Our fitters carry glass, doors and stone panels by hand, and customers ask us for a tool to do it with.
We need a hand-held, battery-powered vacuum lifting device that we can build and sell ourselves.

1. Carry 80 kg lying flat beneath it, and 50 kg upright with two hands sharing the load. The hold must be good for twice the load in both cases.
2. Any handle must bear 80 kg alone, with the load level, without lasting bend.
3. Work on pieces only 180 mm wide, on smooth glass and on panels with relief up to 1 mm. No metal may touch the work.
4. Fit a case of 400 x 200 x 170 mm and weigh at most 3.5 kg.
5. Grip smooth glass within 3 s, and manage 1,000 grips on a charge.
6. Warn by sight and sound before the hold falls below twice the load. If all power fails, hold 80 kg on sound glass for five minutes and keep warning.
7. One knock, or one hand's mistake, must not drop the load.
8. Suit gloved hands: 40 mm of finger room and 100 mm of handle length.
9. Work on damp, dusty sites at 0 to 40 °C. Users must be able to change worn parts with hand tools, without opening the electrics.
10. Charge from our stock mains unit: 19 V, 1.5 A, angled 5.5 x 2.1 mm plug, up to 21 mm long. Show the charge from outside.
11. We expect to sell 300 a year, at a making cost of at most €600, with €5,000 for all tooling.
12. We are a sheet-metal and machining shop, and nobody here is qualified to weld aluminium.

# The design

**How much area, and what shape**

The level load is 80 x 9.81 = 785 N, and twice that is 1,570 N. A small battery pump reaches about -75 kPa, so I count on -60 kPa at the pad. That asks for 262 cm² inside the seal.

The 180 mm workpiece rules out a round pad. Even at the full 180 mm, an 18 mm border for rim and seal leaves a 144 mm circle. That is 163 cm² and 977 N, a factor of only 1.24. A long pad has no such limit, so I choose 305 x 160 mm with 30 mm corners. Inside the seal it has 269 x 124 mm, or 332 cm², which gives 1,994 N at -60 kPa: a factor of 2.5.

Upright, friction carries the load. With an assumed 0.5 between rubber and dry glass I get 997 N, just over twice the 490 N of 50 kg. That leaves nothing for water.

**Holding on without power**

The air space under the pad is the reserve. Windows in a 4 mm mat alone would give 0.06 L. I also mill seven cells 11.5 mm deep into the underside of the 15 mm plate, which brings the reserve to 0.22 L and takes out 0.45 kg of aluminium. The screws go into the ribs between the cells and the solid metal round them. Every screw hole is blind, so none of them can leak.

80 kg falls when the vacuum drops to 785 / 0.0332 = 24 kPa. Starting at -64 kPa, 0.22 x 40 / 101 = 0.087 L of air may leak in first. Over five minutes that allows 17 cm³ a minute, so sealing decides this target.

The seal is a closed-cell foam ring, 15 mm high. It sits 7 mm deep in a channel and stands 8 mm out. After 4 mm of squeeze the mat meets the work, stops the squeeze and adds friction. The plate then stays 4 mm off the work and the filter screw's head 3.85 mm.

**A frame without welds or a large mould**

A moulded housing that also carries the load would need a tool well beyond €5,000. One U-shaped sheet frame needs no tool, but its floor between the flanges, 240 x 80 x 4 mm, adds 0.21 kg and does nothing that the plate doesn't do already. So I take two folded side plates in 4 mm 5052-H32, each screwed to the plate with five M5 screws. A thin 1.5 mm cover closes the box and carries no load. The only mould we have to pay for is a simple one for the rubber mat. The switch guard is printed in PA12.

The main grip lies over the pad's centre, so a level load doesn't peel the seal. The second grip sits 191 mm behind it for the other hand. Open triangles in the side plates carry both.

With the load level, the hard case is 785 N on the rear grip. The rearmost frame screws then see 785/10 + 785 x 191 x 111 / 61,600 = 349 N each. From the wall's middle to the washer's edge is 9 mm, and about 37 mm of flange works with each end screw, so bending is 349 x 9 / (37 x 4² / 6) = 32 MPa. Local peaks may reach about 42 MPa, still to be tested; the sheet yields at 193.

The upright load sets the 4 mm. If a hand lets go of the top grip with 50 kg upright, the rear grip takes 490 N, and in 3 mm I estimate yield there near 445. In 4 mm it is 445 x 16 / 9 = 791 N, still to be tested.

Each grip is an acetal sleeve on an aluminium tube, with a stainless M10 rod through it. The nuts clamp the 116 mm tube and not the plastic, which is 0.4 mm shorter. With 785 N at mid-span, the tube alone sees 785 x 116 / 4 / 235 = 97 MPa in bending. The nuts' clamping force of about 7.5 kN adds 7,500 / 81.7 = 92, so 189 in all, against a yield of about 240.

**Air**

I buy the diaphragm pump: 12 V, 12 W, 11 L/min, -75 kPa. Its flow fades toward its limit, so 0.22 L reaches -60 kPa in about 1.2 x 75/101 x ln(75/15) = 1.4 s. To restart against -64 kPa, the diaphragm, 29 mm across in effect, pulls 42 N on a 2 mm eccentric, or 0.084 N·m, against 0.12 at stall. A non-return valve holds the vacuum while the pump rests.

Pump, release valve and sensor each have their own tapping, so a clogged filter cannot fool the sensor. The pump's suction hose is 10 x 6 mm, thick enough to stay round. The sensor's port is a smooth 3 mm, so its hose has a 2.5 mm bore and grips by 20% stretch. A knock could pull it off, and the pad would then leak faster than the pump draws, so a spring clip holds it at each end. Damp exhaust leaves through a grommet in the far wall, away from the board.

**Letting go on purpose**

The release valve is closed without power. Vacuum on its 2.5 mm seat pulls with 0.34 N, and the solenoid is rated at 1 N plus a short peak of 5. Its current runs through the toggle on one wall and a button on the opposite wall, in series, with no chip between them. They lie about 170 mm apart with the housing between them, so a slip of one hand cannot work both. The toggle sits in a cup that is open upward, and the charging socket shares that cup, with 23.5 mm free for the 21 mm plug.

**Power, warning and wiring**

Two packs of 10.8 V and 2.5 Ah hold 54 Wh. Over 1,000 grips that is 194 J each, or 15 s of pumping at 13 W. Each pack has its own fuse, diode and charger, so either can carry on alone. Charging stops below 0 and above 40 °C.

The controller is live wherever the toggle stands. It tops the vacuum up between -64 and -70 kPa and warns when it is weaker than -60; twice the load needs 47 when it hangs level, and 59 upright on my assumed friction. If both packs die, a 1 F capacitor pulses the red lamp and sounder. 22 mA for a fifth of 300 s takes 1.3 C, a drop of 1.3 V.

Pump, board and packs lie in a row on a 1.5 mm tray. The packs set the housing's 48 mm height, with 1.5 mm between their brackets and the cover. The thick wires run above the board, under the cover. Packs and pump have 10 A plugs, and only the two packs' plugs are alike.

**Putting it together**

Mat, seal and air fittings go onto the plate first, then the side plates. The rear grip's tube sets the frame's width before the frame screws are tightened. Wall controls follow, then the tray with the pump already on it, hoses, valve, board and packs. The cover goes on from above and the top grip after it. Seal and filter come out from below, the filter by one screw, with the housing shut.

**Check against the brief**

1. Level hold: met from the top grip alone, 2.5 times. With both hands sharing equally, the peel leaves 268 / (785 x 0.230) = 1.5: missed, and only the moved grips of point 2 cure it. Upright: 2.03 times on my assumed friction with the pad's length upright, to be tested; wet faces will hold less and miss the factor, so they need a webbing strap under the load's lower edge that bears 981 N by itself. Where it hooks on, and how it suits panels of any height, has to be worked out. With its length level, equal shares between the hands put the load's centre about 95 mm off the pad's, and the twist leaves only about 1.2 times: missed, until the grips move as in point 2.
2. 80 kg on either grip: met by calculation, to be proof-loaded. The suction misses its factor of two here. A level 80 kg lifted by the rear grip alone peels about the pad's front edge with 255 N·m against 268, a factor of 1.05. Level loads belong on the top grip. Habit won't ensure that, so the pad must grow to 330 mm, or 363 cm² inside the seal, and carry a grip 55 mm either side of its centre: 2,180 x 0.147 / (785 x 0.202) = 2.02, to be pull-tested. Equal shares then pull through the pad's centre, but the uprights' feet would stand where the cover's tongues are, so both have to be laid out anew. The lamps must move out from under the rear hand, and the mass has to be added up again.
3. Narrow work: met, 160 mm. Relief: 4 mm of squeeze covers 1 mm; the leak rate is to be tested. Metal clear of the work: met, 3.85 mm.
4. Size: met, 357 x 174 x 145 mm. Mass: met, about 3.3 kg, but open again with the longer pad, which alone adds about 0.16 kg.
5. Grip time: about 1.4 s plus the user's press, to be tested. 1,000 grips: to be tested; the packs allow 15 s of pumping for each, before losses.
6. Warning level: met for a level load pulled through the pad's centre. Level from one moved grip, or upright without twist, 60 kPa is only just above the 59 needed, so the warning level must be raised by the sensor's error, and both are to be tested. So are loudness on site, the five-minute hold and the warning without power.
7. One hand's mistake: met for the release. If a hand lets go of the top grip with 50 kg upright, the rear grip takes 490 N, and the side plates bear an estimated 791, to be tested. The suction is the weak spot: with the pad's length level, that grip pulls 191 mm off the pad's centre, twice the offset that leaves only about 1.2 times in point 1: missed, until the grips move. A knock: to be tested, with the clips on the sensor's hose. There is no hand vent, so with both packs dead the load cannot be let go at will. That stays open: a vent that takes both hands, like the release, has to be added.
8. Finger room: met, 48 mm at the top grip and nearly 44 at the rear. Handle length: met, 109.6 mm between the collars.
9. Damp and dust: to be tested, as the housing has no gasket. 0 to 40 °C: not shown yet; the pump's start and the seal's grip have to be tried at both ends. Worn parts: met for seal and filter; the mat is bonded, so a worn one has to come back to the workshop: missed. Peel-off tape must replace the glue, once it is tested in shear.
10. Charger: met, with 23.5 mm for the 21 mm plug, and 2 x 12.6 x 0.8 = 20 W into the packs from the unit's 28.5. Charge display: met, by a gauge in the wall; it reads one pack, as the diodes keep the two about level.
11. Cost: not costed. Parts and labour at 300 a year have to be added up against the €600, and the mat's mould and any other tooling against the €5,000, before release. Folded sheet, the printed guard and a single mould serve it.
12. No welds: met.

Two more trade-offs remain. Opening the housing means drawing the top grip's rod, and both rods once the grips have moved; a loose tube must then set the frame's width before the cover goes on. And the side plates are unbraced along the grips: 245 N a hand is fine, but 490 N on the rear grip leaves only 791 / 490 = 1.6 before yield, so nobody may hang an upright 50 kg from that grip alone on purpose.

The model below doesn't have the longer pad, the moved grips and lamps, the strap, the hand vent, the raised warning level or the mat's tape yet. I won't release it until they are in and tested, and the side plates and hose clips are tested too.

design.py (build123d, millimetres) builds the pieces and their assembly, and ends with product, the parts list, where each made piece names the folder of its shop programs. Part 1 of 2:

FILE: design.py
"""Handheld battery vacuum lifter: one 305 x 160 pad, two grips, 80 kg."""

import math

from build123d import *


UPRIGHT = (Align.CENTER, Align.CENTER, Align.MIN)
HANGING = (Align.CENTER, Align.CENTER, Align.MAX)
CLEAR = {3: 3.4, 4: 4.5, 5: 5.8, 8: 8.5, 10: 10.8, 12: 12.5, 24: 24.5}  # laser-cut holes, with room for the powder coat
PITCH = {3: 0.5, 4: 0.7, 5: 0.8, 8: 1, 10: 1.5}
STANDOFF_D = 4.2  # self-clinching standoffs M3, flush under the tray

# Pad. The deck is its top face; heights of the frame count from there.
PAD_L, PAD_W, PAD_R = 305, 160, 30
DECK, PAD_EDGE_R = 23, 2
RIM, SEAL_W, SEAL_H = 2, 16, 15  # seal in a channel behind the rim
SEAL_PRESS = 0.3  # the replaceable seal is this much wider than its channel on each side
SQUEEZE, MAT_T = 4, 4
PLATE_T = DECK - SQUEEZE - MAT_T
CHANNEL = SEAL_H - DECK
MAT_INSET = RIM + SEAL_W
# Seven cells in the underside and their windows in the mat hold a vacuum reserve of 0.22 L
CELL_X, CELL_Y, CELL_DEEP, CELL_R = ((6, 50), (68, 103)), (3, 57), 11.5, 7
GROOVE_W, GROOVE_DEEP, GROOVE_X, GROOVE_Y = 3, 1.5, (28, 85, 119), (18, 42)  # air grooves from cell to cell
PORT_D, PORT_PITCH, PORT_DRILL = 9.728, 0.907, 8.8  # G1/8 to ISO 228
# The filter lies where the eighth cell would, and is changed from below by one screw
FILTER_D, FILTER_T, FILTER_PLAY, FILTER_SEAT, FILTER_TAP, FILTER_WINDOW = 40, 3, 0.6, 5, 5.5, 42
PLENUM_D, PLENUM_BOSS, PLENUM_DEEP, PORT_OFFSET = 35, 10, 1.5, 11
TAP_DEEP = 9.5  # every screw hole in the plate is blind
WELL_D, WELL_DEEP = 12, 11  # room for the pump's well nuts; elsewhere the deck is flat, and water runs off it

# Side plates
BOX_L, BOX_W, BOX_H = 272, 124, 48
SIDE_T, SIDE_BEND = 4, 4  # in 3 mm the rear grip would yield under an upright 50 kg
FLANGE_L, FLANGE_W, RELIEF_W, RELIEF_H = 240, 22, 4, 9.5
TOP_GRIP, REAR_GRIP = (0, 109), (191, 60)
EYE_R, UPRIGHT_FOOT, UPRIGHT_BAR, WINDOW_R = 11.5, 88, 15, 4
ARM_ROOT, ARM_HEEL, ARM_BAR, SLOT_R = 78, 8, 12, 2
BLEND_R, CORNER_R = 5, 1
FRAME_PITCH, FRAME_Y = 55.5, 46
FRAME_SCREWS = [(k * FRAME_PITCH, y) for y in (-FRAME_Y, FRAME_Y) for k in range(-2, 3)]

# Cover
SHEET_T, SHEET_BEND, SEAM = 1.5, 1.5, 0.5
COVER_W = BOX_W - 2 * (SIDE_T + SEAM)
SKIRT_GAP = 0.5
TONGUES, TONGUE_OUT = ((-113, -56), (50, 75)), SIDE_T + SEAM
POST_X, POST_Y = 126, 50
POSTS = [(x, y) for x in (-POST_X, POST_X) for y in (-POST_Y, POST_Y)]
FOLD_SLOT = 10
POST_AF, POST_H, POST_TAP, STUD_L = 8, BOX_H - SHEET_T, 11, 16  # posts on steel studs
SQUARE, SQUARE_T = 13, 0.8
LAMP_X, LAMP_Y, BEZEL_D, BEZEL_H, LED_SEAT, LED_PITCH = 58, 30, 9.5, 3, -1.5, 2.5

# Grips
TUBE_D, TUBE_WALL, TUBE_L, TUBE_KNURL = 15, 2, BOX_W - 2 * SIDE_T, 15  # the knurl keeps the grip from turning
GRIP_L, GRIP_BELLY, GRIP_NECK, GRIP_BORE = TUBE_L - 0.4, 26, 19, TUBE_D  # the nuts clamp the tube, not the plastic
COLLAR_D, COLLAR_L, COLLAR_R, NECK_R = 23, 3, 1.5, 2.5
ROD_D, ROD_L, ROD_THREAD = 10, 149, 14
EDGE = 0.5

# Switch guard and what stands in the wall round it
GUARD_L, GUARD_W, GUARD_H, GUARD_R, GUARD_EDGE_R, GUARD_TOP = 50, 28, 22, 6, 0.8, 45
GUARD_WALL, GUARD_BACK, GUARD_FLOOR = 2.5, 2, 2  # the toggle's bush reaches through wall, back and nut
GUARD_SCREW_X, GUARD_SCREW_H, GUARD_BOSS, GUARD_PILOT, GUARD_BOSS_L, DRAIN_D = 17, 26.5, 6.5, 2.3, 12, 4
TOGGLE_X, JACK_X, CONTROL_H, JACK_WINDOW = -10, 10, 35.5, 11
# The charger has an angled plug 5.5 x 2.1, 21 long overall at most, which goes in from above; 23.5 are free
THROW, LEVER_L, PIVOT, BUSH_L = 25, 16, 7, 9
TOGGLE_DEEP, TOGGLE_PITCH, TAG_L, BUSH_FLAT = 12, 6, 3, 5.1  # a flat on the bush keeps the switch from turning
GAUGE_X, GAUGE_H, GAUGE_L, GAUGE_W = -53, 33, 28, 15
GAUGE_DEEP, GAUGE_PLAY, GAUGE_BARB = 12, 0.6, 0.8
CLIP_T, CLIP_GAP, CLIP_ROOT, CLIP_TIP = 0.8, 1, 1, 2.5  # the gauge's clips reach from the back of its case into the wall

# What stands in the far wall
BUTTON_X, BUTTON_H, BUTTON_DEEP, BUTTON_CAP, BUTTON_STROKE = 80, 24, 13, 9, 1.5  # for the other hand: release takes both
SOUNDER_X, SOUNDER_H, SOUNDER_D, SOUNDER_DEEP, SOUNDER_NUT = -86, 26, 24, 12, 4
PANEL_TAG_PITCH = 5

# Tray and what it carries
TRAY_L, TRAY_W, TRAY_R, FITTING_ROOM = 266, 73, 1.5, 1.5
TRAY_TOP = DECK + SHEET_T
TRAY_SCREWS = [(-126, -28), (-126, 28), (0, -20), (0, 12)]
MOUNT_HOLE, MOUNT_D, MOUNT_LIP, MOUNT_L, MOUNT_NUT = 8, 11, 1.2, 9.5, 4.7  # rubber well nuts M3, as drawn up

# Pump, to its catalogue sizes: x along the shaft, y toward the head
PUMP_X, PUMP_Y, HEAD, PUMP_FOOT_T, PUMP_FOOT_HOLE = -106, -9.5, 40, 2.5, 4
PUMP_Z = TRAY_TOP + MOUNT_LIP + HEAD / 2
PUMP_FEET = [(-5.3, -13.7), (-5.3, 22.3), (46.2, -20.5), (46.2, 22.3)]
CASE_L, CASE_LOW, HEAD_SPLIT, HEAD_TOP = 29, -19.3, 28, 45.3
BARB_Y, BARB_PITCH, BARB_END = 40.7, 12.5, 52
MOTOR_D, MOTOR_END, MOTOR_TAG_END, MOTOR_TAG_PITCH, SHAFT_D = 37.5, 86, 92, 28, 3.2
ECCENTRIC, CHAMBER_D, PISTON_D = 2, 34, 24

# Air lines. Pump, release valve and sensor each have a tapping of their own, and only the pump's has the filter.
AIR_Y, AIR_Z, CHECK_X, PORT_X = PUMP_Y + BARB_Y, 35, -16, 20
FILTER_AT = (PORT_X + PORT_OFFSET, AIR_Y)
HOSE_D, HOSE_BORE, HOSE_L, BARB_L, AIR_BORE = 6, 4, 20, 9, 3
SLEEVE_D, SLEEVE_BORE = 10, 6  # the pump's suction hose has a thick wall, which stays round under full vacuum
CHECK_L, DISC_LIFT = 14, 1.5
PORT_STUD, PORT_AF, PORT_REACH, TAPPING_STUD, TAPPING_AF, TAPPING_REACH, TAPPING_HEX = 6, 12, 7, 3.5, 7, 5, 3
VENT_X, VENT_Z, VALVE_Y, VALVE_W, VALVE_BODY, VALVE_L, VALVE_STROKE = 35, 33, -3, 16, 14, 30, 1.5
VALVE_FOOT, FOOT_T, VALVE_STANDOFF = 16, 2, 6
VALVE_SCREWS = [(VENT_X - VALVE_FOOT + 3.5, VALVE_Y + VALVE_BODY / 2 + side * 4) for side in (-1, 1)]
VENT_AT = (VENT_X, VALVE_Y - HOSE_L - 2 - TAPPING_REACH)
SENSE_AT, SENSE_BEND = (-13, 14), 11
SENSE_HOSE_D, SENSE_HOSE_BORE = 5, 2.5  # the sensor's port has no barb: the hose grips it by its stretch and a clip
HOSE_CLIP_D, HOSE_CLIP_GAP, HOSE_CLIP_H = 6.6, 4.2, 2.5
EXHAUST_Z, EXHAUST_BEND, EXHAUST_OUT = PUMP_Z + BARB_PITCH / 2, 25, 7  # damp air leaves through a grommet in the far wall
EXHAUST_X = PUMP_X + BARB_END + 1 + EXHAUST_BEND

# Batteries: two 3S1P packs of 18650 cells, one on the other, lying across the rear of the tray
PACK_X, PACK_L, PACK_W, PACK_H = 92, 70, 56, 19
FOAM_T, FOAM_PRESS = 3, 1
PACK_Z = TRAY_TOP + FOAM_T - FOAM_PRESS
STACK_TOP = PACK_Z + 2 * PACK_H
STRAP_W, STRAP_Y, STRAP_SPAN, STRAP_FOOT, STRAP_LIP, STRAP_LIP_L, STRAP_SCREW = 14, 14, PACK_W + 2 * SEAM, 11, 32, 30, 37
STRAP_H = STACK_TOP + FOAM_T - FOAM_PRESS + SHEET_T - TRAY_TOP
STRAP_LIP_Y = PACK_L / 2 + SEAM - STRAP_Y
STRAP_SCREWS = [(PACK_X + a * STRAP_SCREW, b * STRAP_Y) for a in (-1, 1) for b in (-1, 1)]

# Control board
BOARD_X, BOARD_Y, BOARD_L, BOARD_W, BOARD_T, BOARD_R = 21, 7, 58, 94, 1.6, 2
BOARD_HOLES, BOARD_HOLE_D, STANDOFF_H = [(x, y) for x in (-25, 25) for y in (-37, 13)], 3.2, 20
BOARD_TOP = DECK + STANDOFF_H + BOARD_T
SENSOR_AT = (SENSE_AT[0] + 2 * SENSE_BEND - BOARD_X, SENSE_AT[1] - BOARD_Y)
SENSOR_SIZE, SENSOR_H, SENSOR_TIP, SENSOR_PORT = 7, 3.5, 9.7, 3  # XGZP6859D
PIN_ROW, VH_HOLE = 0.55, 1.7  # a header's pins stand this far off its middle
SERIES = {  # JST: pitch, length beyond the pins, width, height, height with the plug
    "PH": (2, 3.9, 4.5, 6, 8),
    "XH": (2.5, 4.9, 5.75, 7, 9.8),
    "VH": (3.96, 3.9, 8.5, 10.9, 16.5),
}
SOCKETS = {  # series, ways, x, y, turn; only the two packs, which may change places, have plugs alike
    "battery A": ("VH", 3, 23, -23, 90),
    "battery B": ("VH", 3, 23, -9, 90),
    "pump": ("VH", 2, -23, -16, 90),
    "charger": ("XH", 2, -4.5, -42, 0),
    "toggle": ("XH", 3, -15, -42, 0),
    "release": ("XH", 4, 24, 30, 90),
    "gauge": ("PH", 2, -24, -27, 90),
    "sounder": ("PH", 3, -24, 23, 90),
    "lamps": ("PH", 4, 24, 3.5, 90),
}


def pad_outline(inset=0):
    """Length, width and corner radius of the pad's outline, so far inside."""
    return PAD_L - 2 * inset, PAD_W - 2 * inset, PAD_R - inset


def plate_threads():
    """Place and size of each thread in the deck; the last two M5 open into cells, for the valve and the sensor."""
    return [(p, 4) for p in TRAY_SCREWS + STRAP_SCREWS] + [(p, 5) for p in FRAME_SCREWS + POSTS + [VENT_AT, SENSE_AT]]


def pump_feet():
    return [(PUMP_X + x, PUMP_Y + y) for x, y in PUMP_FEET]


def cells():
    """Middle, length and width of each reserve cell."""
    every = [((a * sum(span) / 2, b * sum(CELL_Y) / 2), span[1] - span[0], CELL_Y[1] - CELL_Y[0]) for span in CELL_X for a in (-1, 1) for b in (-1, 1)]
    return [cell for cell in every if math.dist(cell[0], FILTER_AT) > FILTER_D / 2]


def cell_sketch():
    with BuildSketch() as sketch:
        for middle, length, width in cells():
            with Locations(middle):
                RectangleRounded(length, width, CELL_R)
    return sketch.sketch


def make_suction_plate():
    reserve, underside, seat = cell_sketch(), Plane.XY.offset(-PLATE_T), FILTER_SEAT - PLATE_T
    with BuildPart() as plate:
        with BuildSketch():
            RectangleRounded(*pad_outline())
        extrude(amount=-PLATE_T)
        fillet(plate.edges().group_by(Axis.Z)[-1], PAD_EDGE_R)
        with BuildSketch(Plane.XY.offset(CHANNEL)):
            RectangleRounded(*pad_outline(RIM))
            RectangleRounded(*pad_outline(MAT_INSET), mode=Mode.SUBTRACT)
        extrude(amount=-PLATE_T, mode=Mode.SUBTRACT)
        with BuildSketch(underside):
            add(reserve)
        extrude(amount=CELL_DEEP, mode=Mode.SUBTRACT)
        with BuildSketch(underside), Locations(FILTER_AT):
            Circle((FILTER_D + FILTER_PLAY) / 2)
        extrude(amount=FILTER_SEAT, mode=Mode.SUBTRACT)
        with BuildSketch(Plane.XY.offset(seat)), Locations(FILTER_AT):
            Circle(PLENUM_D / 2)
            Circle(PLENUM_BOSS / 2, mode=Mode.SUBTRACT)
        extrude(amount=PLENUM_DEEP, mode=Mode.SUBTRACT)
        with Locations(Location((*FILTER_AT, seat), (180, 0, 0))):
            Hole(3 / 2, FILTER_TAP)
        for place, size in plate_threads():
            with Locations(place):
                Hole(size / 2, TAP_DEEP)
        with Locations(pump_feet()):
            Hole(WELL_D / 2, WELL_DEEP)
        with Locations((PORT_X, AIR_Y)):
            Hole(PORT_D / 2, PLATE_T)
    return plate.part


def make_seal():
    with BuildPart() as seal:
        with BuildSketch():
            RectangleRounded(*pad_outline(RIM - SEAL_PRESS))
            RectangleRounded(*pad_outline(MAT_INSET + SEAL_PRESS), mode=Mode.SUBTRACT)
        extrude(amount=SEAL_H)
    return seal.part


def make_mat():
    (length, width, _), windows = pad_outline(MAT_INSET), cell_sketch()
    with BuildPart() as mat:
        with BuildSketch():
            RectangleRounded(*pad_outline(MAT_INSET))
            add(windows, mode=Mode.SUBTRACT)
            with Locations(FILTER_AT):
                Circle(FILTER_WINDOW / 2, mode=Mode.SUBTRACT)
        extrude(amount=MAT_T)
        with BuildSketch():
            for x in GROOVE_X:
                with GridLocations(2 * x, 0, 2, 1):
                    Rectangle(GROOVE_W, width)
            for y in GROOVE_Y:
                with GridLocations(0, 2 * y, 1, 2):
                    Rectangle(length, GROOVE_W)
        extrude(amount=GROOVE_DEEP, mode=Mode.SUBTRACT)
    return mat.part


def touch(start, centre, side):
    """Where a line from start runs into the eye round a grip's centre."""
    ray = Vector(*centre) - Vector(*start)
    lean = math.asin(EYE_R / ray.length)
    return Vector(*start) + ray.rotate(Axis.Z, side * math.degrees(lean)) * math.cos(lean)


def inside(start, centre, side, bar):
    """The edge of a window: parallel to that line, a bar's width inside it."""
    way = (touch(start, centre, side) - Vector(*start)).normalized()
    return Axis(Vector(*start) + way.rotate(Axis.Z, -side * 90) * bar, way)


def wall_outline(switch_side):
    """A side plate's wall as seen from the switch side: x along the pad, y up from the deck."""
    end = BOX_L / 2
    front_foot, rear_foot = (-UPRIGHT_FOOT / 2, BOX_H), (UPRIGHT_FOOT / 2, BOX_H)
    root, heel = (ARM_ROOT, BOX_H), (end, ARM_HEEL)
    with BuildSketch() as wall:
        with BuildLine():
            Polyline(touch(heel, REAR_GRIP, -1), heel, (end, 0), (-end, 0), (-end, BOX_H), front_foot, touch(front_foot, TOP_GRIP, 1))
            RadiusArc(touch(front_foot, TOP_GRIP, 1), touch(rear_foot, TOP_GRIP, -1), EYE_R)
            Polyline(touch(rear_foot, TOP_GRIP, -1), rear_foot, root, touch(root, REAR_GRIP, 1))
            RadiusArc(touch(root, REAR_GRIP, 1), touch(heel, REAR_GRIP, -1), EYE_R)
        make_face()
        fillet([v for v in wall.vertices() if any(math.dist((v.X, v.Y), p) < 0.01 for p in (front_foot, rear_foot, root, heel))], BLEND_R)
        fillet(wall.vertices().group_by(Axis.X)[0].sort_by(Axis.Y)[-1], CORNER_R)
        for edges, radius in (
            ((inside(front_foot, TOP_GRIP, 1, UPRIGHT_BAR), inside(rear_foot, TOP_GRIP, -1, UPRIGHT_BAR), Axis((0, BOX_H, 0), (1, 0, 0))), WINDOW_R),
            ((inside(root, REAR_GRIP, 1, ARM_BAR), inside(heel, REAR_GRIP, -1, ARM_BAR), Axis((end, 0, 0), (0, 1, 0))), SLOT_R),
        ):
            with BuildSketch(mode=Mode.SUBTRACT) as window:
                with BuildLine():
                    Polyline([edges[k].intersect(edges[k - 1]) for k in range(3)], close=True)
                make_face()
                fillet(window.vertices(), radius)
        for start, stop in TONGUES:
            with Locations(((start + stop) / 2, BOX_H)):
                Rectangle(stop - start, 2 * (SHEET_T + SEAM), mode=Mode.SUBTRACT)
        with GridLocations(FLANGE_L + RELIEF_W, 0, 2, 1):
            SlotOverall(2 * RELIEF_H, RELIEF_W, rotation=90, mode=Mode.SUBTRACT)
        with Locations(TOP_GRIP, REAR_GRIP):
            Circle(CLEAR[ROD_D] / 2, mode=Mode.SUBTRACT)
        if switch_side:
            with BuildSketch(mode=Mode.SUBTRACT):
                with Locations((TOGGLE_X, CONTROL_H)):
                    Circle(CLEAR[12] / 2)
                with Locations((TOGGLE_X, CONTROL_H - BUSH_FLAT - SEAM / 2)):
                    Rectangle(CLEAR[12], CLEAR[12], align=(Align.CENTER, Align.MAX), mode=Mode.SUBTRACT)
            with Locations((JACK_X, CONTROL_H)):
                Circle(CLEAR[8] / 2, mode=Mode.SUBTRACT)
            with Locations((-GUARD_SCREW_X, GUARD_SCREW_H), (GUARD_SCREW_X, GUARD_SCREW_H)):
                Circle(CLEAR[3] / 2, mode=Mode.SUBTRACT)
            with Locations((GAUGE_X, GAUGE_H)):
                Rectangle(GAUGE_L + GAUGE_PLAY, GAUGE_W + GAUGE_PLAY, mode=Mode.SUBTRACT)
        else:
            with Locations((EXHAUST_X, EXHAUST_Z - DECK), (BUTTON_X, BUTTON_H)):
                Circle(CLEAR[12] / 2, mode=Mode.SUBTRACT)
            with Locations((SOUNDER_X, SOUNDER_H)):
                Circle(CLEAR[SOUNDER_D] / 2, mode=Mode.SUBTRACT)
    return wall.sketch


def folded_side(switch_side):
    """Wall and flange, with the outer face on y = 0 and the flange toward +y."""
    outline, knee = wall_outline(switch_side), SIDE_BEND + SIDE_T
    with BuildPart() as side:
        with BuildSketch(Plane.XZ):
            add(outline)
            Rectangle(FLANGE_L, 2 * knee, mode=Mode.SUBTRACT)
        extrude(amount=-SIDE_T)
        with BuildSketch(Plane.YZ):
            with BuildLine():
                FilletPolyline((0, RELIEF_H), (0, 0), (FLANGE_W, 0), radius=knee)
                FilletPolyline((SIDE_T, RELIEF_H), (SIDE_T, SIDE_T), (FLANGE_W, SIDE_T), radius=SIDE_BEND)
                Line((0, RELIEF_H), (SIDE_T, RELIEF_H))
                Line((FLANGE_W, 0), (FLANGE_W, SIDE_T))
            make_face()
        extrude(amount=FLANGE_L / 2, both=True)
        with Locations([(x, y + BOX_W / 2, SIDE_T) for x, y in FRAME_SCREWS if y < 0]):
            Hole(CLEAR[5] / 2, SIDE_T)
    return side.part


def make_switch_side_plate():
    return folded_side(True)


def make_plain_side_plate():
    blank = folded_side(False)
    with BuildPart() as side:
        mirror(blank, Plane.XZ)
    return side.part


def cover_marks():
    """The cover's tongues, and its holes."""
    with BuildSketch() as tongues:
        for start, stop in TONGUES:
            with Locations(((start + stop) / 2, (COVER_W + TONGUE_OUT) / 2)):
                Trapezoid(stop - start - 2 * SEAM, TONGUE_OUT, 45)
        mirror(about=Plane.XZ)
    with BuildSketch() as holes:
        with Locations(POSTS):
            Circle(CLEAR[5] / 2)
        with Locations((LAMP_X, -LAMP_Y), (LAMP_X, LAMP_Y)):
            Circle(CLEAR[8] / 2)
    return tongues.sketch, holes.sketch


def make_cover():
    """Its top face lies on z = 0."""
    end, low, knee = BOX_L / 2, SKIRT_GAP - BOX_H, SHEET_BEND + SHEET_T
    tongues, holes = cover_marks()
    with BuildPart() as cover:
        with BuildSketch(Plane.XZ):
            with BuildLine():
                outer = FilletPolyline((-end, low), (-end, 0), (end, 0), (end, low), radius=knee)
                inner = FilletPolyline((SHEET_T - end, low), (SHEET_T - end, -SHEET_T), (end - SHEET_T, -SHEET_T), (end - SHEET_T, low), radius=SHEET_BEND)
                Line(outer @ 0, inner @ 0)
                Line(outer @ 1, inner @ 1)
            make_face()
        extrude(amount=COVER_W / 2, both=True)
        extrude(tongues, amount=SHEET_T, dir=(0, 0, -1))
        extrude(holes, amount=SHEET_T, dir=(0, 0, -1), mode=Mode.SUBTRACT)
        with GridLocations(BOX_L - knee, 2 * POST_Y, 2, 2):
            Box(knee, FOLD_SLOT, knee, align=HANGING, mode=Mode.SUBTRACT)
    return cover.part


def make_post():
    with BuildPart() as post:
        with BuildSketch():
            RegularPolygon(POST_AF / 2, 6, major_radius=False)
        extrude(amount=POST_H)
        with Locations(Location((0, 0, POST_H)), Location((0, 0, 0), (180, 0, 0))):
            Hole(5 / 2, POST_TAP)
    return post.part


def make_square_washer():
    with BuildPart() as washer:
        with BuildSketch():
            RectangleRounded(SQUARE, SQUARE, CORNER_R)
            Circle(CLEAR[5] / 2, mode=Mode.SUBTRACT)
        extrude(amount=SQUARE_T)
    return washer.part


def grip_section():
    """Half the grip: x is the radius, y runs along it."""
    half = GRIP_L / 2
    neck = half - COLLAR_L - (COLLAR_D - GRIP_NECK) / 2
    with BuildSketch() as section:
        with BuildLine():
            ThreePointArc((GRIP_NECK / 2, -neck), (GRIP_BELLY / 2, 0), (GRIP_NECK / 2, neck))
            Polyline((GRIP_NECK / 2, neck), (COLLAR_D / 2, half - COLLAR_L), (COLLAR_D / 2, half), (GRIP_BORE / 2, half),
                     (GRIP_BORE / 2, -half), (COLLAR_D / 2, -half), (COLLAR_D / 2, COLLAR_L - half), (GRIP_NECK / 2, -neck))
        make_face()
        fillet(section.vertices().group_by(Axis.X)[1], NECK_R)
        fillet(section.vertices().group_by(Axis.X)[-1].sort_by(Axis.Y)[1:-1], COLLAR_R)
        chamfer(section.vertices().group_by(Axis.X)[0], EDGE)
    return section.sketch


def make_grip():
    section = grip_section()
    with BuildPart() as grip:
        with BuildSketch(Plane.XZ):
            add(section)
        revolve(axis=Axis.Z)
    return grip.part


def make_grip_tube():
    with BuildPart() as tube:
        Cylinder(TUBE_D / 2, TUBE_L)
        chamfer(tube.edges().filter_by(GeomType.CIRCLE), EDGE)
        with Locations((0, 0, TUBE_L / 2 - 2 * EDGE)):
            Cylinder(TUBE_D / 2 + 0.04, TUBE_KNURL - 2 * EDGE, align=HANGING)  # the knurl, drawn smooth at its mean diameter
        Hole(TUBE_D / 2 - TUBE_WALL)
    return tube.part


def make_grip_rod():
    with BuildPart() as rod:
        Cylinder(ROD_D / 2, ROD_L)
        chamfer(rod.edges().filter_by(GeomType.CIRCLE), 2 * EDGE)
    return rod.part


def make_guard():
    """A cup, open upward; its back lies on y = 0 and its rim on z = 0."""
    control, screw = CONTROL_H - GUARD_TOP, GUARD_SCREW_H - GUARD_TOP
    bosses = [(-GUARD_SCREW_X, screw), (GUARD_SCREW_X, screw)]
    with BuildPart() as guard:
        with BuildSketch():
            with Locations((0, -GUARD_W / 2)):
                RectangleRounded(GUARD_L, GUARD_W, GUARD_R)
        extrude(amount=-GUARD_H)
        fillet(guard.edges().group_by(Axis.Z)[0], CORNER_R)
        with BuildSketch():
            with Locations((0, (GUARD_WALL - GUARD_BACK - GUARD_W) / 2)):
                RectangleRounded(GUARD_L - 2 * GUARD_WALL, GUARD_W - GUARD_WALL - GUARD_BACK, GUARD_R - GUARD_WALL)
        extrude(amount=GUARD_FLOOR - GUARD_H, mode=Mode.SUBTRACT)
        fillet(guard.edges().group_by(Axis.Z)[-1], GUARD_EDGE_R)
        with BuildSketch(Plane.XZ):
            with Locations(bosses):
                Circle(GUARD_BOSS / 2)
        extrude(amount=GUARD_BOSS_L)
        with BuildSketch(Plane.XZ):
            with Locations(bosses):
                Circle(GUARD_PILOT / 2)
        extrude(amount=GUARD_BOSS_L - 1, mode=Mode.SUBTRACT)
        with BuildSketch(Plane.XZ):
            with Locations((TOGGLE_X, control)):
                Circle(CLEAR[12] / 2)
            with Locations((JACK_X, control)):
                Circle(JACK_WINDOW / 2)
        extrude(amount=GUARD_BACK, mode=Mode.SUBTRACT)
        with Locations((0, -GUARD_W / 2)):
            Hole(DRAIN_D / 2)
    return guard.part


def standoffs():
    return [(BOARD_X + x, BOARD_Y + y) for x, y in BOARD_HOLES]


def make_tray():
    """It goes down over the three air fittings."""
    with BuildPart() as tray:
        with BuildSketch() as blank:
            Rectangle(TRAY_L, TRAY_W)
            with Locations((PORT_X + PORT_AF / 2 + FITTING_ROOM, AIR_Y - PORT_AF / 2 - FITTING_ROOM)):
                Rectangle(PORT_AF / 2 + PORT_REACH + BARB_L + 2 * FITTING_ROOM, TRAY_W, align=(Align.MAX, Align.MIN), mode=Mode.SUBTRACT)
            with Locations((VENT_X, VENT_AT[1] + TAPPING_REACH + BARB_L + FITTING_ROOM)):
                Rectangle(TAPPING_AF + 2 * FITTING_ROOM, TRAY_W, align=(Align.CENTER, Align.MAX), mode=Mode.SUBTRACT)
            fillet(blank.vertices(), TRAY_R)
            for places, d in (
                (pump_feet(), MOUNT_HOLE),
                (TRAY_SCREWS + STRAP_SCREWS, CLEAR[4]),
                (standoffs() + VALVE_SCREWS, STANDOFF_D),
                ([SENSE_AT], TAPPING_AF + 2 * FITTING_ROOM),
            ):
                with Locations(places):
                    Circle(d / 2, mode=Mode.SUBTRACT)
        extrude(amount=SHEET_T)
    return tray.part


def make_battery_bracket():
    """A hat over the packs, with a lip on its -y side that reaches down to the lower one."""
    t, r, inner, toe = SHEET_T, SHEET_BEND, STRAP_SPAN / 2, STRAP_SPAN / 2 + SHEET_T + STRAP_FOOT
    lip_y, lip_end = -STRAP_LIP_Y, STRAP_H - STRAP_LIP
    with BuildPart() as bracket:
        with BuildSketch(Plane.XZ) as hat:
            with BuildLine():
                Polyline((0, STRAP_H), (inner + t, STRAP_H), (inner + t, t), (toe, t), (toe, 0), (inner, 0), (inner, STRAP_H - t), (0, STRAP_H - t), close=True)
            make_face()
            fillet([v for v in hat.vertices() if (v.X, v.Y) in ((inner + t, STRAP_H), (inner, 0))], r + t)
            fillet([v for v in hat.vertices() if (v.X, v.Y) in ((inner + t, t), (inner, STRAP_H - t))], r)
            mirror(about=Plane.YZ)
        extrude(amount=STRAP_W / 2, both=True)
        with BuildSketch(Plane.YZ):
            with BuildLine():
                outer = FilletPolyline((0, STRAP_H), (lip_y - t, STRAP_H), (lip_y - t, lip_end), radius=r + t)
                under = FilletPolyline((0, STRAP_H - t), (lip_y, STRAP_H - t), (lip_y, lip_end), radius=r)
                Line(outer @ 0, under @ 0)
                Line(outer @ 1, under @ 1)
            make_face()
        extrude(amount=STRAP_LIP_L / 2, both=True)
        with Locations((-STRAP_SCREW, 0, t), (STRAP_SCREW, 0, t)):
            Hole(CLEAR[4] / 2, t)
    return bracket.part


def make_battery_pad():
    with BuildPart() as pad:
        with BuildSketch():
            RectangleRounded(PACK_W - 10, STRAP_W - 2, CORNER_R)
        extrude(amount=FOAM_T)
    return pad.part


def header_pins(name):
    series, ways, x, y, turn = SOCKETS[name]
    along = [(k - (ways - 1) / 2) * SERIES[series][0] for k in range(ways)]
    return [(x - PIN_ROW, y + s) if turn else (x + s, y + PIN_ROW) for s in along]


def make_board():
    with BuildPart() as board:
        with BuildSketch():
            RectangleRounded(BOARD_L, BOARD_W, BOARD_R)
            with Locations(BOARD_HOLES):
                Circle(BOARD_HOLE_D / 2, mode=Mode.SUBTRACT)
            with Locations([pin for name in SOCKETS if SOCKETS[name][0] == "VH" for pin in header_pins(name)]):
                Circle(VH_HOLE / 2, mode=Mode.SUBTRACT)
        extrude(amount=BOARD_T)
    return board.part




def turned(*profile):
    """A round part from its half section, as (radius, z)."""
    with BuildPart() as part:
        with BuildSketch(Plane.XZ):
            with BuildLine():
                Polyline(profile, close=True)
            make_face()
        revolve(axis=Axis.Z)
    return part.part


def make_ring(bore, outside, height):
    return turned((bore / 2, 0), (outside / 2, 0), (outside / 2, height), (bore / 2, height))


def hexagon(af, height):
    corner, bevel = af / math.sqrt(3), af / 16
    bevelled = turned((0, 0), (af / 2, 0), (corner + 0.01, bevel), (corner + 0.01, height - bevel), (af / 2, height), (0, height))
    with BuildPart() as nut:
        with BuildSketch():
            RegularPolygon(af / 2, 6, major_radius=False)
        extrude(amount=height)
        add(bevelled, mode=Mode.INTERSECT)
    return nut.part


def make_screw(kind, d, length):
    head_d, head_h, key = {
        ("ISO4762", 3): (5.5, 3, 2.5), ("ISO4762", 4): (7, 4, 3), ("ISO4762", 5): (8.5, 5, 4),
        ("ISO7380", 3): (5.7, 1.65, 2),
    }[kind, d]
    with BuildPart() as screw:
        with BuildSketch(Plane.XZ):
            with BuildLine():
                Polyline((head_d / 2, 0.15 * head_h), (head_d / 2, 0), (d / 2, 0), (d / 2, 0.12 * d - length), (0.38 * d, -length), (0, -length), (0, head_h), (0.21 * head_d, head_h))
                if kind == "ISO7380":
                    RadiusArc((0.21 * head_d, head_h), (head_d / 2, 0.15 * head_h), head_d / 2)
                else:
                    Polyline((0.21 * head_d, head_h), (0.45 * head_d, head_h), (head_d / 2, 0.9 * head_h), (head_d / 2, 0.15 * head_h))
            make_face()
        revolve(axis=Axis.Z)
        with BuildSketch(Plane.XY.offset(head_h)):
            RegularPolygon(key / 2, 6, major_radius=False)
        extrude(amount=-0.55 * head_h, mode=Mode.SUBTRACT)
    return screw.part


def make_stud():
    return turned((0, 0), (2, 0), (2.5, -0.5), (2.5, 0.5 - STUD_L), (2, -STUD_L), (0, -STUD_L))


def cross_recessed(body, top, across, deep):
    with BuildPart() as screw:
        add(body)
        with BuildSketch(Plane.XY.offset(top)):
            Rectangle(across, across / 4)
            Rectangle(across / 4, across)
        extrude(amount=-deep, mode=Mode.SUBTRACT)
    return screw.part


def make_guard_screw():
    return cross_recessed(turned((0, -13), (0.3, -13), (1.45, -10.7), (1.45, 0), (2.75, 0), (2.75, 1.4), (1.8, 2.4), (0, 2.4)), 2.4, 3, 1.3)


def make_cover_screw():
    with BuildPart() as blank:
        with BuildSketch(Plane.XZ):
            with BuildLine():
                Polyline((4.75, 1.6), (4.75, 0), (2.5, 0), (2.5, -9.4), (1.9, -10), (0, -10), (0, 3.7), (2.8, 3.7))
                RadiusArc((2.8, 3.7), (4.75, 1.6), 2.5)
            make_face()
        revolve(axis=Axis.Z)
    return cross_recessed(blank.part, 3.7, 4.8, 2.2)


def make_nut(d, af, height):
    blank = hexagon(af, height)
    with BuildPart() as nut:
        add(blank)
        Hole(d / 2)
    return nut.part


def make_dome_nut():
    blank = hexagon(16, 8)
    with BuildPart() as nut:
        with BuildSketch(Plane.XZ):
            with BuildLine():
                Polyline((0, 20), (0, 4), (7.6, 4), (7.6, 12.4))
                RadiusArc((0, 20), (7.6, 12.4), 7.6)
            make_face()
        revolve(axis=Axis.Z)
        add(blank)
        Cylinder(ROD_D / 2, 12, align=UPRIGHT, mode=Mode.SUBTRACT)
    return nut.part


def make_pump_mount():
    """The tray's top lies on z = 0; the screw has drawn the rubber into a bulge under it."""
    r, rim, nut = MOUNT_HOLE / 2, MOUNT_D / 2, MOUNT_NUT - MOUNT_L
    return turned((1.6, MOUNT_LIP), (rim, MOUNT_LIP), (rim, 0), (r, 0), (r, -SHEET_T), (r + 1, -SHEET_T), (r + 1, nut + 1), (r, nut), (r, -MOUNT_L), (2.5, -MOUNT_L), (2.5, nut), (1.6, nut))


def make_toggle():
    """The wall's inner face lies on z = 0; the lever swings along x."""
    bush = turned((0, 0), (6, 0), (6, BUSH_L), (4.5, BUSH_L), (4.5, BUSH_L + 1), (0, BUSH_L + 1))
    with BuildPart() as switch:
        add(bush)
        with Locations((0, -BUSH_FLAT)):
            Box(12, 2, BUSH_L, align=(Align.CENTER, Align.MAX, Align.MIN), mode=Mode.SUBTRACT)
        Box(18, 12.2, TOGGLE_DEEP, align=HANGING)
        with Locations((0, 0, -TOGGLE_DEEP)), GridLocations(TOGGLE_PITCH, 0, 3, 1):
            Box(0.8, 3, TAG_L, align=HANGING)
        with Locations((0, 0, PIVOT)):
            Sphere(3.05, mode=Mode.SUBTRACT)
        flank, throat = math.tan(math.radians(THROW)), 1.5 / math.cos(math.radians(THROW))
        with BuildSketch(Plane.XZ):
            with BuildLine():
                Polyline((-throat, PIVOT), (throat, PIVOT), (throat + 4 * flank, PIVOT + 4), (-throat - 4 * flank, PIVOT + 4), close=True)
            make_face()
        extrude(amount=1.6, both=True, mode=Mode.SUBTRACT)
    return switch.part


def make_toggle_lever():
    stem = turned((0, 0), (1.5, 0), (1.5, 6), (2, LEVER_L - 1), (1.6, LEVER_L), (0, LEVER_L))
    with BuildPart() as lever:
        Sphere(3)
        add(stem)
    return lever.part


def make_ring_nut(d, outside, height):
    r = outside / 2
    ring = turned((d / 2, 0), (r - 0.3, 0), (r, 0.3), (r, height - 0.3), (r - 0.3, height), (d / 2, height))
    with BuildPart() as nut:
        add(ring)
        with PolarLocations(r + 0.1, 24):
            Cylinder(0.45, height, align=UPRIGHT, mode=Mode.SUBTRACT)
    return nut.part


def with_tags(body, deep):
    with BuildPart() as unit:
        add(body)
        with Locations((0, 0, -deep)), GridLocations(PANEL_TAG_PITCH, 0, 2, 1):
            Box(0.5, 2, TAG_L, align=HANGING)
    return unit.part


def make_button():
    """The wall's outer face lies on z = 0."""
    bore, floor = BUTTON_CAP / 2 + 0.05, -3 - BUTTON_STROKE
    return with_tags(turned((0, -BUTTON_DEEP), (6, -BUTTON_DEEP), (6, 0), (7.5, 0), (7.5, 0.7), (6.5, 1.5), (bore, 1.5), (bore, floor), (0, floor)), BUTTON_DEEP)


def make_button_cap():
    r = BUTTON_CAP / 2
    return turned((0, -3), (r, -3), (r, 2.5), (r - 0.5, 3), (0, 3))


def make_sounder():
    """The wall's outer face lies on z = 0; its mouth opens outward."""
    r = SOUNDER_D / 2
    return with_tags(turned((0, -SOUNDER_DEEP), (r, -SOUNDER_DEEP), (r, 0), (r + 2.5, 0), (r + 2.5, 1), (r + 1.5, 2), (2, 2), (2, 0.5), (r - 2, 0.5), (r - 2, -4), (0, -4)), SOUNDER_DEEP)


def make_grommet():
    """The wall's outer face lies on z = 0; the bore grips the 9 mm hose."""
    bore, neck, rim, lip = 4.25, CLEAR[12] / 2, 7.25, 1.5
    return turned((bore, lip), (rim - 0.5, lip), (rim, 0), (neck, 0), (neck, -SIDE_T), (rim, -SIDE_T), (rim - 0.5, -SIDE_T - lip), (bore, -SIDE_T - lip))


def make_jack():
    body = turned((0, -9), (3.25, -9), (3.25, -8), (4, -8), (4, 0), (5, 0), (5, 2), (2.85, 2), (2.85, -7), (1, -7), (1, 1), (0, 1))
    with BuildPart() as jack:
        add(body)
        with Locations((-2.85, 0, -9), (2.85, 0, -9)):
            Box(0.5, 2, 4, align=HANGING)
    return jack.part


def make_gauge():
    with BuildPart() as gauge:
        Box(GAUGE_L, GAUGE_W, GAUGE_DEEP, align=HANGING)
        Box(GAUGE_L + 3, GAUGE_W + 3, 0.8, align=UPRIGHT)
        with Locations((0, 0, 0.8)):
            Box(GAUGE_L - 3, GAUGE_W - 4, 0.3, align=HANGING, mode=Mode.SUBTRACT)
        with BuildSketch(Plane.XZ):
            with BuildLine():
                Polyline((GAUGE_L / 2, -SIDE_T), (GAUGE_L / 2 + GAUGE_BARB, -SIDE_T - 0.4), (GAUGE_L / 2, -SIDE_T - 4), close=True)
            make_face()
            mirror(about=Plane.YZ)
        extrude(amount=3, both=True)
        with BuildSketch(Plane.XZ):
            with Locations((GAUGE_L / 2 - CLIP_T - CLIP_GAP, -CLIP_TIP)):
                Rectangle(CLIP_GAP, GAUGE_DEEP - CLIP_ROOT - CLIP_TIP, align=(Align.MIN, Align.MAX))
                Rectangle(CLIP_GAP + CLIP_T, CLIP_GAP, align=(Align.MIN, Align.MIN))
            mirror(about=Plane.YZ)
        extrude(amount=GAUGE_W / 2, both=True, mode=Mode.SUBTRACT)
    return gauge.part


def make_lamp_holder():
    return turned((3, -8), (4, -8), (4, 0), (BEZEL_D / 2, 0), (BEZEL_D / 2, 1), (3.2, BEZEL_H), (2.55, BEZEL_H), (2.55, LED_SEAT + 1), (3, LED_SEAT + 1))


def make_lamp_bush():
    """Holds the lamp against the holder's shoulder, and takes the pull of its leads."""
    with BuildPart() as bush:
        Cylinder(3.25, 3, align=HANGING)
        with GridLocations(LED_PITCH, 0, 2, 1):
            Hole(0.3)
    return bush.part


def make_led():
    with BuildPart() as led:
        with BuildSketch(Plane.XZ):
            with BuildLine():
                Polyline((0, 8.6), (0, 0), (2.9, 0), (2.9, 1), (2.5, 1), (2.5, 6.1))
                RadiusArc((0, 8.6), (2.5, 6.1), 2.5)
            make_face()
        revolve(axis=Axis.Z)
        with GridLocations(LED_PITCH, 0, 2, 1):
            Box(0.5, 0.5, 4, align=HANGING)
    return led.part


ALONG_X, TOWARD_HEAD = (0, 90, 0), (-90, 0, 0)
CORNER = (Align.MIN, Align.MIN, Align.CENTER)


def barb(root, bore=AIR_BORE, d=HOSE_BORE, length=BARB_L):
    """A hose tail along z, from root outward."""
    tip = root + length
    return turned((bore / 2, root), (d / 2, root), (d / 2, tip - 3), (d / 2 + 0.25, tip - 3), (d / 2 - 0.2, tip), (bore / 2, tip))


def make_pump_housing():
    with BuildPart() as housing:
        with Locations((0, CASE_LOW)):
            Box(CASE_L, HEAD_SPLIT - CASE_LOW, HEAD, align=CORNER)
        with Locations((0, HEAD_SPLIT - 8.4)):
            Box(HEAD, 8.4, HEAD, align=CORNER)
        with BuildSketch(Plane.XY.offset(-HEAD / 2)) as foot:
            with BuildLine():
                Polyline((-9.3, CASE_LOW), (41, CASE_LOW), (41, -26.7), (BARB_END, -26.7), (BARB_END, HEAD_SPLIT), (-9.3, HEAD_SPLIT), (-9.3, 17), (0, 17), (0, -9), (-9.3, -9), close=True)
            make_face()
            fillet([v for v in foot.vertices() if v.X < 0 or v.X == BARB_END or v.Y < CASE_LOW], 2.5)
            with Locations(PUMP_FEET):
                Circle(PUMP_FOOT_HOLE / 2, mode=Mode.SUBTRACT)
        extrude(amount=PUMP_FOOT_T, dir=(0, 0, 1))
        with Locations((CASE_L, 0)):
            Cylinder(MOTOR_D / 2, MOTOR_END, rotation=ALONG_X, align=UPRIGHT, mode=Mode.SUBTRACT)
        with Locations((3, CASE_LOW + 3)):
            Box(CASE_L - 6, HEAD_SPLIT - CASE_LOW - 8, HEAD - 6, align=CORNER, mode=Mode.SUBTRACT)
        with Locations((HEAD / 2, HEAD_SPLIT - 6)):
            Cylinder(CHAMBER_D / 2, 6, rotation=TOWARD_HEAD, align=UPRIGHT, mode=Mode.SUBTRACT)
        with Locations((CASE_L - 3, 0)):
            Cylinder(6.5, 3, rotation=ALONG_X, align=UPRIGHT, mode=Mode.SUBTRACT)
    return housing.part


def make_pump_head():
    tail = barb(HEAD, 3.5, 6, BARB_END - HEAD)
    with BuildPart() as head:
        with Locations((0, HEAD_SPLIT)):
            Box(HEAD, HEAD_TOP - HEAD_SPLIT, HEAD, align=CORNER)
        with Locations((HEAD / 2, HEAD_SPLIT)):
            Cylinder(CHAMBER_D / 2 + 2, 1, rotation=TOWARD_HEAD, align=UPRIGHT, mode=Mode.SUBTRACT)
            Cylinder(CHAMBER_D / 2, 5.5, rotation=TOWARD_HEAD, align=UPRIGHT, mode=Mode.SUBTRACT)
        for z in (-BARB_PITCH / 2, BARB_PITCH / 2):
            with Locations(Location((0, BARB_Y, z), ALONG_X)):
                add(tail)
            with Locations((HEAD / 2, BARB_Y, z)):
                Cylinder(3.5 / 2, HEAD, rotation=ALONG_X, align=UPRIGHT, mode=Mode.SUBTRACT)
            with Locations((HEAD / 2, BARB_Y + 2, z)):
                Cylinder(2.5, BARB_Y - HEAD_SPLIT, rotation=TOWARD_HEAD, align=HANGING, mode=Mode.SUBTRACT)
        lid = Plane((HEAD / 2, HEAD_TOP, 0), x_dir=(1, 0, 0), z_dir=(0, 1, 0))
        with BuildSketch(lid):
            with GridLocations(0, 4.5, 1, 5):
                SlotOverall(34, 2.4)
            with GridLocations(HEAD - 7, HEAD - 7, 2, 2):
                Rectangle(7, 7)
                Circle(2.7, mode=Mode.SUBTRACT)
        extrude(amount=-1.2, mode=Mode.SUBTRACT)
    return head.part


def make_pump_motor():
    """Can, magnets and sintered bushes, along z."""
    r, bush, end = MOTOR_D / 2, SHAFT_D / 2 + 0.02, MOTOR_END
    can = turned((bush, CASE_L - 3), (6.5, CASE_L - 3), (6.5, CASE_L), (r - 1, CASE_L), (r - 1, 33), (r, 33), (r, 67), (r - 0.8, 67), (r - 0.8, end), (6.5, end), (6.5, end + 3), (bush, end + 3),
                 (bush, end - 2), (14.5, end - 2), (14.5, CASE_L + 2), (bush, CASE_L + 2))
    with BuildPart() as motor:
        add(can)
        with Locations((0, 0, end)), GridLocations(MOTOR_TAG_PITCH, 0, 2, 1):
            Box(0.5, 4, MOTOR_TAG_END - end, align=UPRIGHT)
        with BuildSketch(Plane.YZ):
            with Locations((0, 72)):
                SlotOverall(14, 6)
        extrude(amount=r, both=True, mode=Mode.SUBTRACT)
    return motor.part


def make_pump_rotor():
    """Shaft, armature, commutator, eccentric and counterweight, along z."""
    r = SHAFT_D / 2
    armature = turned((0, 11), (r, 11), (r, CASE_L + 2.1), (4, CASE_L + 2.1), (4, 35), (14, 38), (14, 68), (4.5, 71), (4.5, MOTOR_END - 2.1), (r, MOTOR_END - 2.1), (r, MOTOR_END + 4), (0, MOTOR_END + 4))
    with BuildPart() as rotor:
        add(armature)
        with Locations((0, -ECCENTRIC, HEAD / 2)):
            Cylinder(5, 7)
        with Locations((0, ECCENTRIC, HEAD / 2 - 3.5)):
            Cylinder(9, 4, align=HANGING)
    return rotor.part


def make_pump_rod():
    """From its eye on the z axis to the diaphragm."""
    with BuildPart() as rod:
        Cylinder(11.5, 5)
        with Locations((0, 10, 0)):
            Box(8, HEAD_SPLIT - 12, 5, align=(Align.CENTER, Align.MIN, Align.CENTER))
        with Locations((0, HEAD_SPLIT, 0)):
            Cylinder(PISTON_D / 2, 2, rotation=TOWARD_HEAD, align=HANGING)
            Cylinder(3, 1, rotation=TOWARD_HEAD, align=UPRIGHT)
        with Locations((0, HEAD_SPLIT + 1, 0)):
            Cylinder(PISTON_D / 2, 1, rotation=TOWARD_HEAD, align=UPRIGHT)
        Hole(19 / 2)
    return rod.part


def make_diaphragm():
    """At the bottom of the stroke; rim and hub are clamped to 1 mm."""
    low, hub, rim, t = -ECCENTRIC, PISTON_D / 2 + 0.5, CHAMBER_D / 2 - 0.5, 1.25
    return turned((3, low), (hub, low), (rim, 0), (rim + 2.5, 0), (rim + 2.5, t), (rim, t), (hub, low + t), (3, low + t))


def hose_along(path, outside, bore):
    with BuildPart() as hose:
        with BuildSketch(Plane(path @ 0, z_dir=path % 0)):
            Circle(outside / 2)
            Circle(bore / 2, mode=Mode.SUBTRACT)
        sweep(path=path)
    return hose.part


def make_sleeve():
    """From the pump's lower barb down to the air line, in two equal bends."""
    start, stop = PUMP_X + BARB_END, CHECK_X - CHECK_L / 2 - 10
    top = PUMP_Z - BARB_PITCH / 2 - AIR_Z
    with BuildLine(Plane.XZ) as path:
        on_pump = Line((start - 10, top), (start, top))
        down = TangentArc(on_pump @ 1, ((start + stop) / 2, top / 2), tangent=(1, 0))
        TangentArc((stop, 0), ((start + stop) / 2, top / 2), tangent=(-1, 0))
        Line((stop, 0), (stop + 9, 0))
    return hose_along(path.wire(), SLEEVE_D, SLEEVE_BORE)


def make_exhaust_hose():
    """From the pump's upper barb out through the grommet in the far wall."""
    with BuildLine() as path:
        FilletPolyline((PUMP_X + BARB_END - 10, AIR_Y), (EXHAUST_X, AIR_Y), (EXHAUST_X, BOX_W / 2 + EXHAUST_OUT), radius=EXHAUST_BEND)
    return hose_along(path.wire(), 9, 6)


def make_sensor_hose():
    """From its nipple in the deck up, and over onto the sensor."""
    high, reach = BOARD_TOP + SENSOR_TIP - DECK, 2 * SENSE_BEND
    with BuildLine(Plane.XZ) as path:
        Line((0, TAPPING_HEX + 0.5), (0, high))
        RadiusArc((0, high), (reach, high), SENSE_BEND)
        Line((reach, high), (reach, high - SENSOR_TIP + SENSOR_H + 0.5))
    return hose_along(path.wire(), SENSE_HOSE_D, SENSE_HOSE_BORE)


def make_hose_clip():
    """Open toward +x, to snap onto the hose from the side."""
    ring = make_ring(SENSE_HOSE_D, HOSE_CLIP_D, HOSE_CLIP_H)
    with BuildPart() as clip:
        add(ring)
        Box(HOSE_CLIP_D, HOSE_CLIP_GAP, HOSE_CLIP_H, align=(Align.MIN, Align.CENTER, Align.MIN), mode=Mode.SUBTRACT)
    return clip.part


def stud_fitting(d, stud, af, high, bore):
    """Thread and hexagon; the captive sealing ring bears on z = 0"""
    head, shank = hexagon(af, high), turned((0, -stud), (d / 2 - 0.4, -stud), (d / 2, 0.4 - stud), (d / 2, 0), (0, 0))
    with BuildPart() as fitting:
        add(head)
        add(shank)
        Hole(bore / 2)
    return fitting.part


def make_elbow(d, stud, af, high, reach):
    """Its barb points along +y, so high over the deck, and starts at reach."""
    bore, r = d / 2, af / 2 - 0.5
    base, tail = stud_fitting(d, stud, af, af / 2, bore), barb(reach)
    swivel = turned((bore / 2, af / 2), (r, af / 2), (r, high + 3.5), (r - 0.5, high + 4), (0, high + 4), (0, high + 2), (bore / 2, high + 2))
    with BuildPart() as elbow:
        add(base)
        add(swivel)
        with Locations(Location((0, 0, high), TOWARD_HEAD)):
            with Locations((0, 0, reach)):
                Cylinder(2.8, reach - bore / 2, align=HANGING)
            add(tail)
            Cylinder(AIR_BORE / 2, reach, align=UPRIGHT, mode=Mode.SUBTRACT)
    return elbow.part


def make_nipple():
    base, tail = stud_fitting(5, TAPPING_STUD, TAPPING_AF, TAPPING_HEX, 2), barb(TAPPING_HEX, 2, 3, 7)
    with BuildPart() as nipple:
        add(base)
        add(tail)
    return nipple.part

def make_check_valve():
    """The seat lies on z = 3, toward the pad; four ribs guide and stop the disc."""
    half = CHECK_L / 2
    shell = turned((2, -half), (6, -half), (7.5, 1 - half), (7.5, half - 1), (6, half), (AIR_BORE / 2, half), (AIR_BORE / 2, 3), (3, 3), (3, 4), (6, 4), (6, -4), (2, -4))
    small, large = barb(half), barb(half, 4, 6, 10)
    with BuildPart() as valve:
        add(shell)
        add(small)
        add(large, rotation=(180, 0, 0))
        with PolarLocations(5.3, 4):
            Box(2.5, 1, 8)
        with Locations((0, 0, 2 - DISC_LIFT)), PolarLocations(4, 4):
            Box(2, 1, 7 - DISC_LIFT, align=HANGING)
    return valve.part


VALVE_SEAT = -5


def make_release_valve():
    """Barb toward +z, foot toward +x, +y down; the plunger shuts the seat, and the vent opens upward."""
    foot, tail = VENT_Z - DECK - VALVE_STANDOFF, barb(0)
    room = turned((0, 0), (1.25, 0), (1.25, VALVE_SEAT), (1.5, VALVE_SEAT), (2.5, VALVE_SEAT + 1), (4, VALVE_SEAT + 1), (4, -11), (3.05, -11),
                  (3.05, VALVE_SEAT - 18 - VALVE_STROKE), (0, VALVE_SEAT - 18 - VALVE_STROKE))
    with BuildPart() as valve:
        Box(VALVE_W, VALVE_W, VALVE_BODY, align=HANGING)
        Cylinder(VALVE_W / 2 - 0.5, VALVE_L, align=HANGING)
        add(tail)
        with Locations((0, foot, -VALVE_BODY / 2)):
            Box(VALVE_FOOT, FOOT_T, VALVE_BODY, align=(Align.MIN, Align.MAX, Align.CENTER))
        add(room, mode=Mode.SUBTRACT)
        with Locations((0, 0, VALVE_SEAT - 2)):
            Cylinder(1.5, VALVE_W, rotation=TOWARD_HEAD, align=HANGING, mode=Mode.SUBTRACT)
        with Locations([(VENT_X - x, foot, VALVE_Y - y) for x, y in VALVE_SCREWS]):
            Cylinder(CLEAR[3] / 2, FOOT_T, rotation=TOWARD_HEAD, align=HANGING, mode=Mode.SUBTRACT)
        with Locations((0, -4, -VALVE_L)), GridLocations(PANEL_TAG_PITCH, 0, 2, 1):
            Box(2, 0.5, 2, align=HANGING)
    return valve.part


def make_plunger():
    return turned((0, 0), (2.5, 0), (2.5, -4), (3, -5), (3, -18), (0, -18))


def make_battery():
    with BuildPart() as pack:
        with BuildSketch(Plane.XZ):
            with Locations((0, PACK_H / 2)):
                RectangleRounded(PACK_W, PACK_H, 5)
        extrude(amount=PACK_L / 2, both=True)
    return pack.part


def make_sensor():
    with BuildPart() as sensor:
        Box(SENSOR_SIZE, SENSOR_SIZE, SENSOR_H, align=UPRIGHT)
        Cylinder(SENSOR_PORT / 2, SENSOR_TIP, align=UPRIGHT)
        chamfer(sensor.edges().group_by(Axis.Z)[-1], 0.3)
        with Locations((0, 0, SENSOR_TIP)):
            Hole(0.5, SENSOR_TIP - SENSOR_H / 2)
        with GridLocations(SENSOR_SIZE + 1.5, 2.54, 2, 3):
            Box(1.5, 0.5, 0.3, align=UPRIGHT)
    return sensor.part


def make_socket(name):
    """A shroud with the slot for its plug's key"""
    series, ways = SOCKETS[name][:2]
    pitch, ends, width, height, _ = SERIES[series]
    length = (ways - 1) * pitch + ends
    with BuildPart() as socket:
        Box(length, width, height, align=UPRIGHT)
        with Locations((0, 0, 1.5)):
            Box(length - 1, width - 1, height, align=UPRIGHT, mode=Mode.SUBTRACT)
            Box(1.5, width, height, align=(Align.CENTER, Align.MIN, Align.MIN), mode=Mode.SUBTRACT)
    return socket.part


def make_plug(name):
    series, ways = SOCKETS[name][:2]
    pitch, ends, width, height, mated = SERIES[series]
    length = (ways - 1) * pitch + ends
    with BuildPart() as plug:
        with Locations((0, 0, 1.5)):
            Box(length - 1, width - 0.94, height - 1.5, align=UPRIGHT)
            Box(1.4, width / 2, height - 1.5, align=(Align.CENTER, Align.MIN, Align.MIN))
        with Locations((0, 0, height)):
            Box(length, width, mated - height, align=UPRIGHT)
    return plug.part


def plug_kind(name):
    series, ways = SOCKETS[name][:2]
    return f"{ways}-way" if series == "PH" else f"{series}{ways}"


# Places

WALL_Y, LID = -BOX_W / 2, DECK + BOX_H
OUTWARD, INWARD, UNDER = (90, 0, 0), (-90, 0, 0), (180, 0, 0)


def on_wall(x, height, out=0, facing=OUTWARD):
    """On the switch side, so far outside the wall's outer face."""
    return Location((x, WALL_Y - out, DECK + height), facing)


def on_far_wall(x, height, out=0, facing=INWARD):
    return Location((x, out - WALL_Y, DECK + height), facing)


def on_grip(centre, y=0):
    return Location((centre[0], y, DECK + centre[1]), INWARD if y > 0 else OUTWARD)


def on_line(x):
    return Location((x, AIR_Y, AIR_Z), ALONG_X)


def on_socket(name):
    x, y, turn = SOCKETS[name][2:]
    return Location((BOARD_X + x, BOARD_Y + y, BOARD_TOP), (0, 0, turn))


def way(name, k):
    """Where wire k enters a plug."""
    series, ways = SOCKETS[name][:2]
    return (on_socket(name) * Pos((k - (ways - 1) / 2) * SERIES[series][0], 0, SERIES[series][-1])).position


def wire(colour, plug, k, start, *corners, over, d=1.2):
    """A wire from its terminal round the corners, and from above into its plug."""
    end = way(plug, k)
    points = [Vector(*start), *(Vector(*c) for c in corners), Vector(end.X, end.Y, over), end]
    through = [(points[0], points[1] - points[0])]
    for n, (a, b, c) in enumerate(zip(points, points[1:], points[2:])):
        before = (b - a).length * (0.95 if n == 0 else 0.48)
        after = (c - b).length * (0.95 if c is end else 0.48)
        lead = min(before, after, 5 * d)
        through += [(b - (b - a).normalized() * lead, b - a), (b + (c - b).normalized() * lead, c - b)]
    through.append((end, Vector(0, 0, -1)))
    return {"d": d, "finish": f"{colour} plastic", "through": [["lifter", list(p), list(t.normalized())] for p, t in through]}
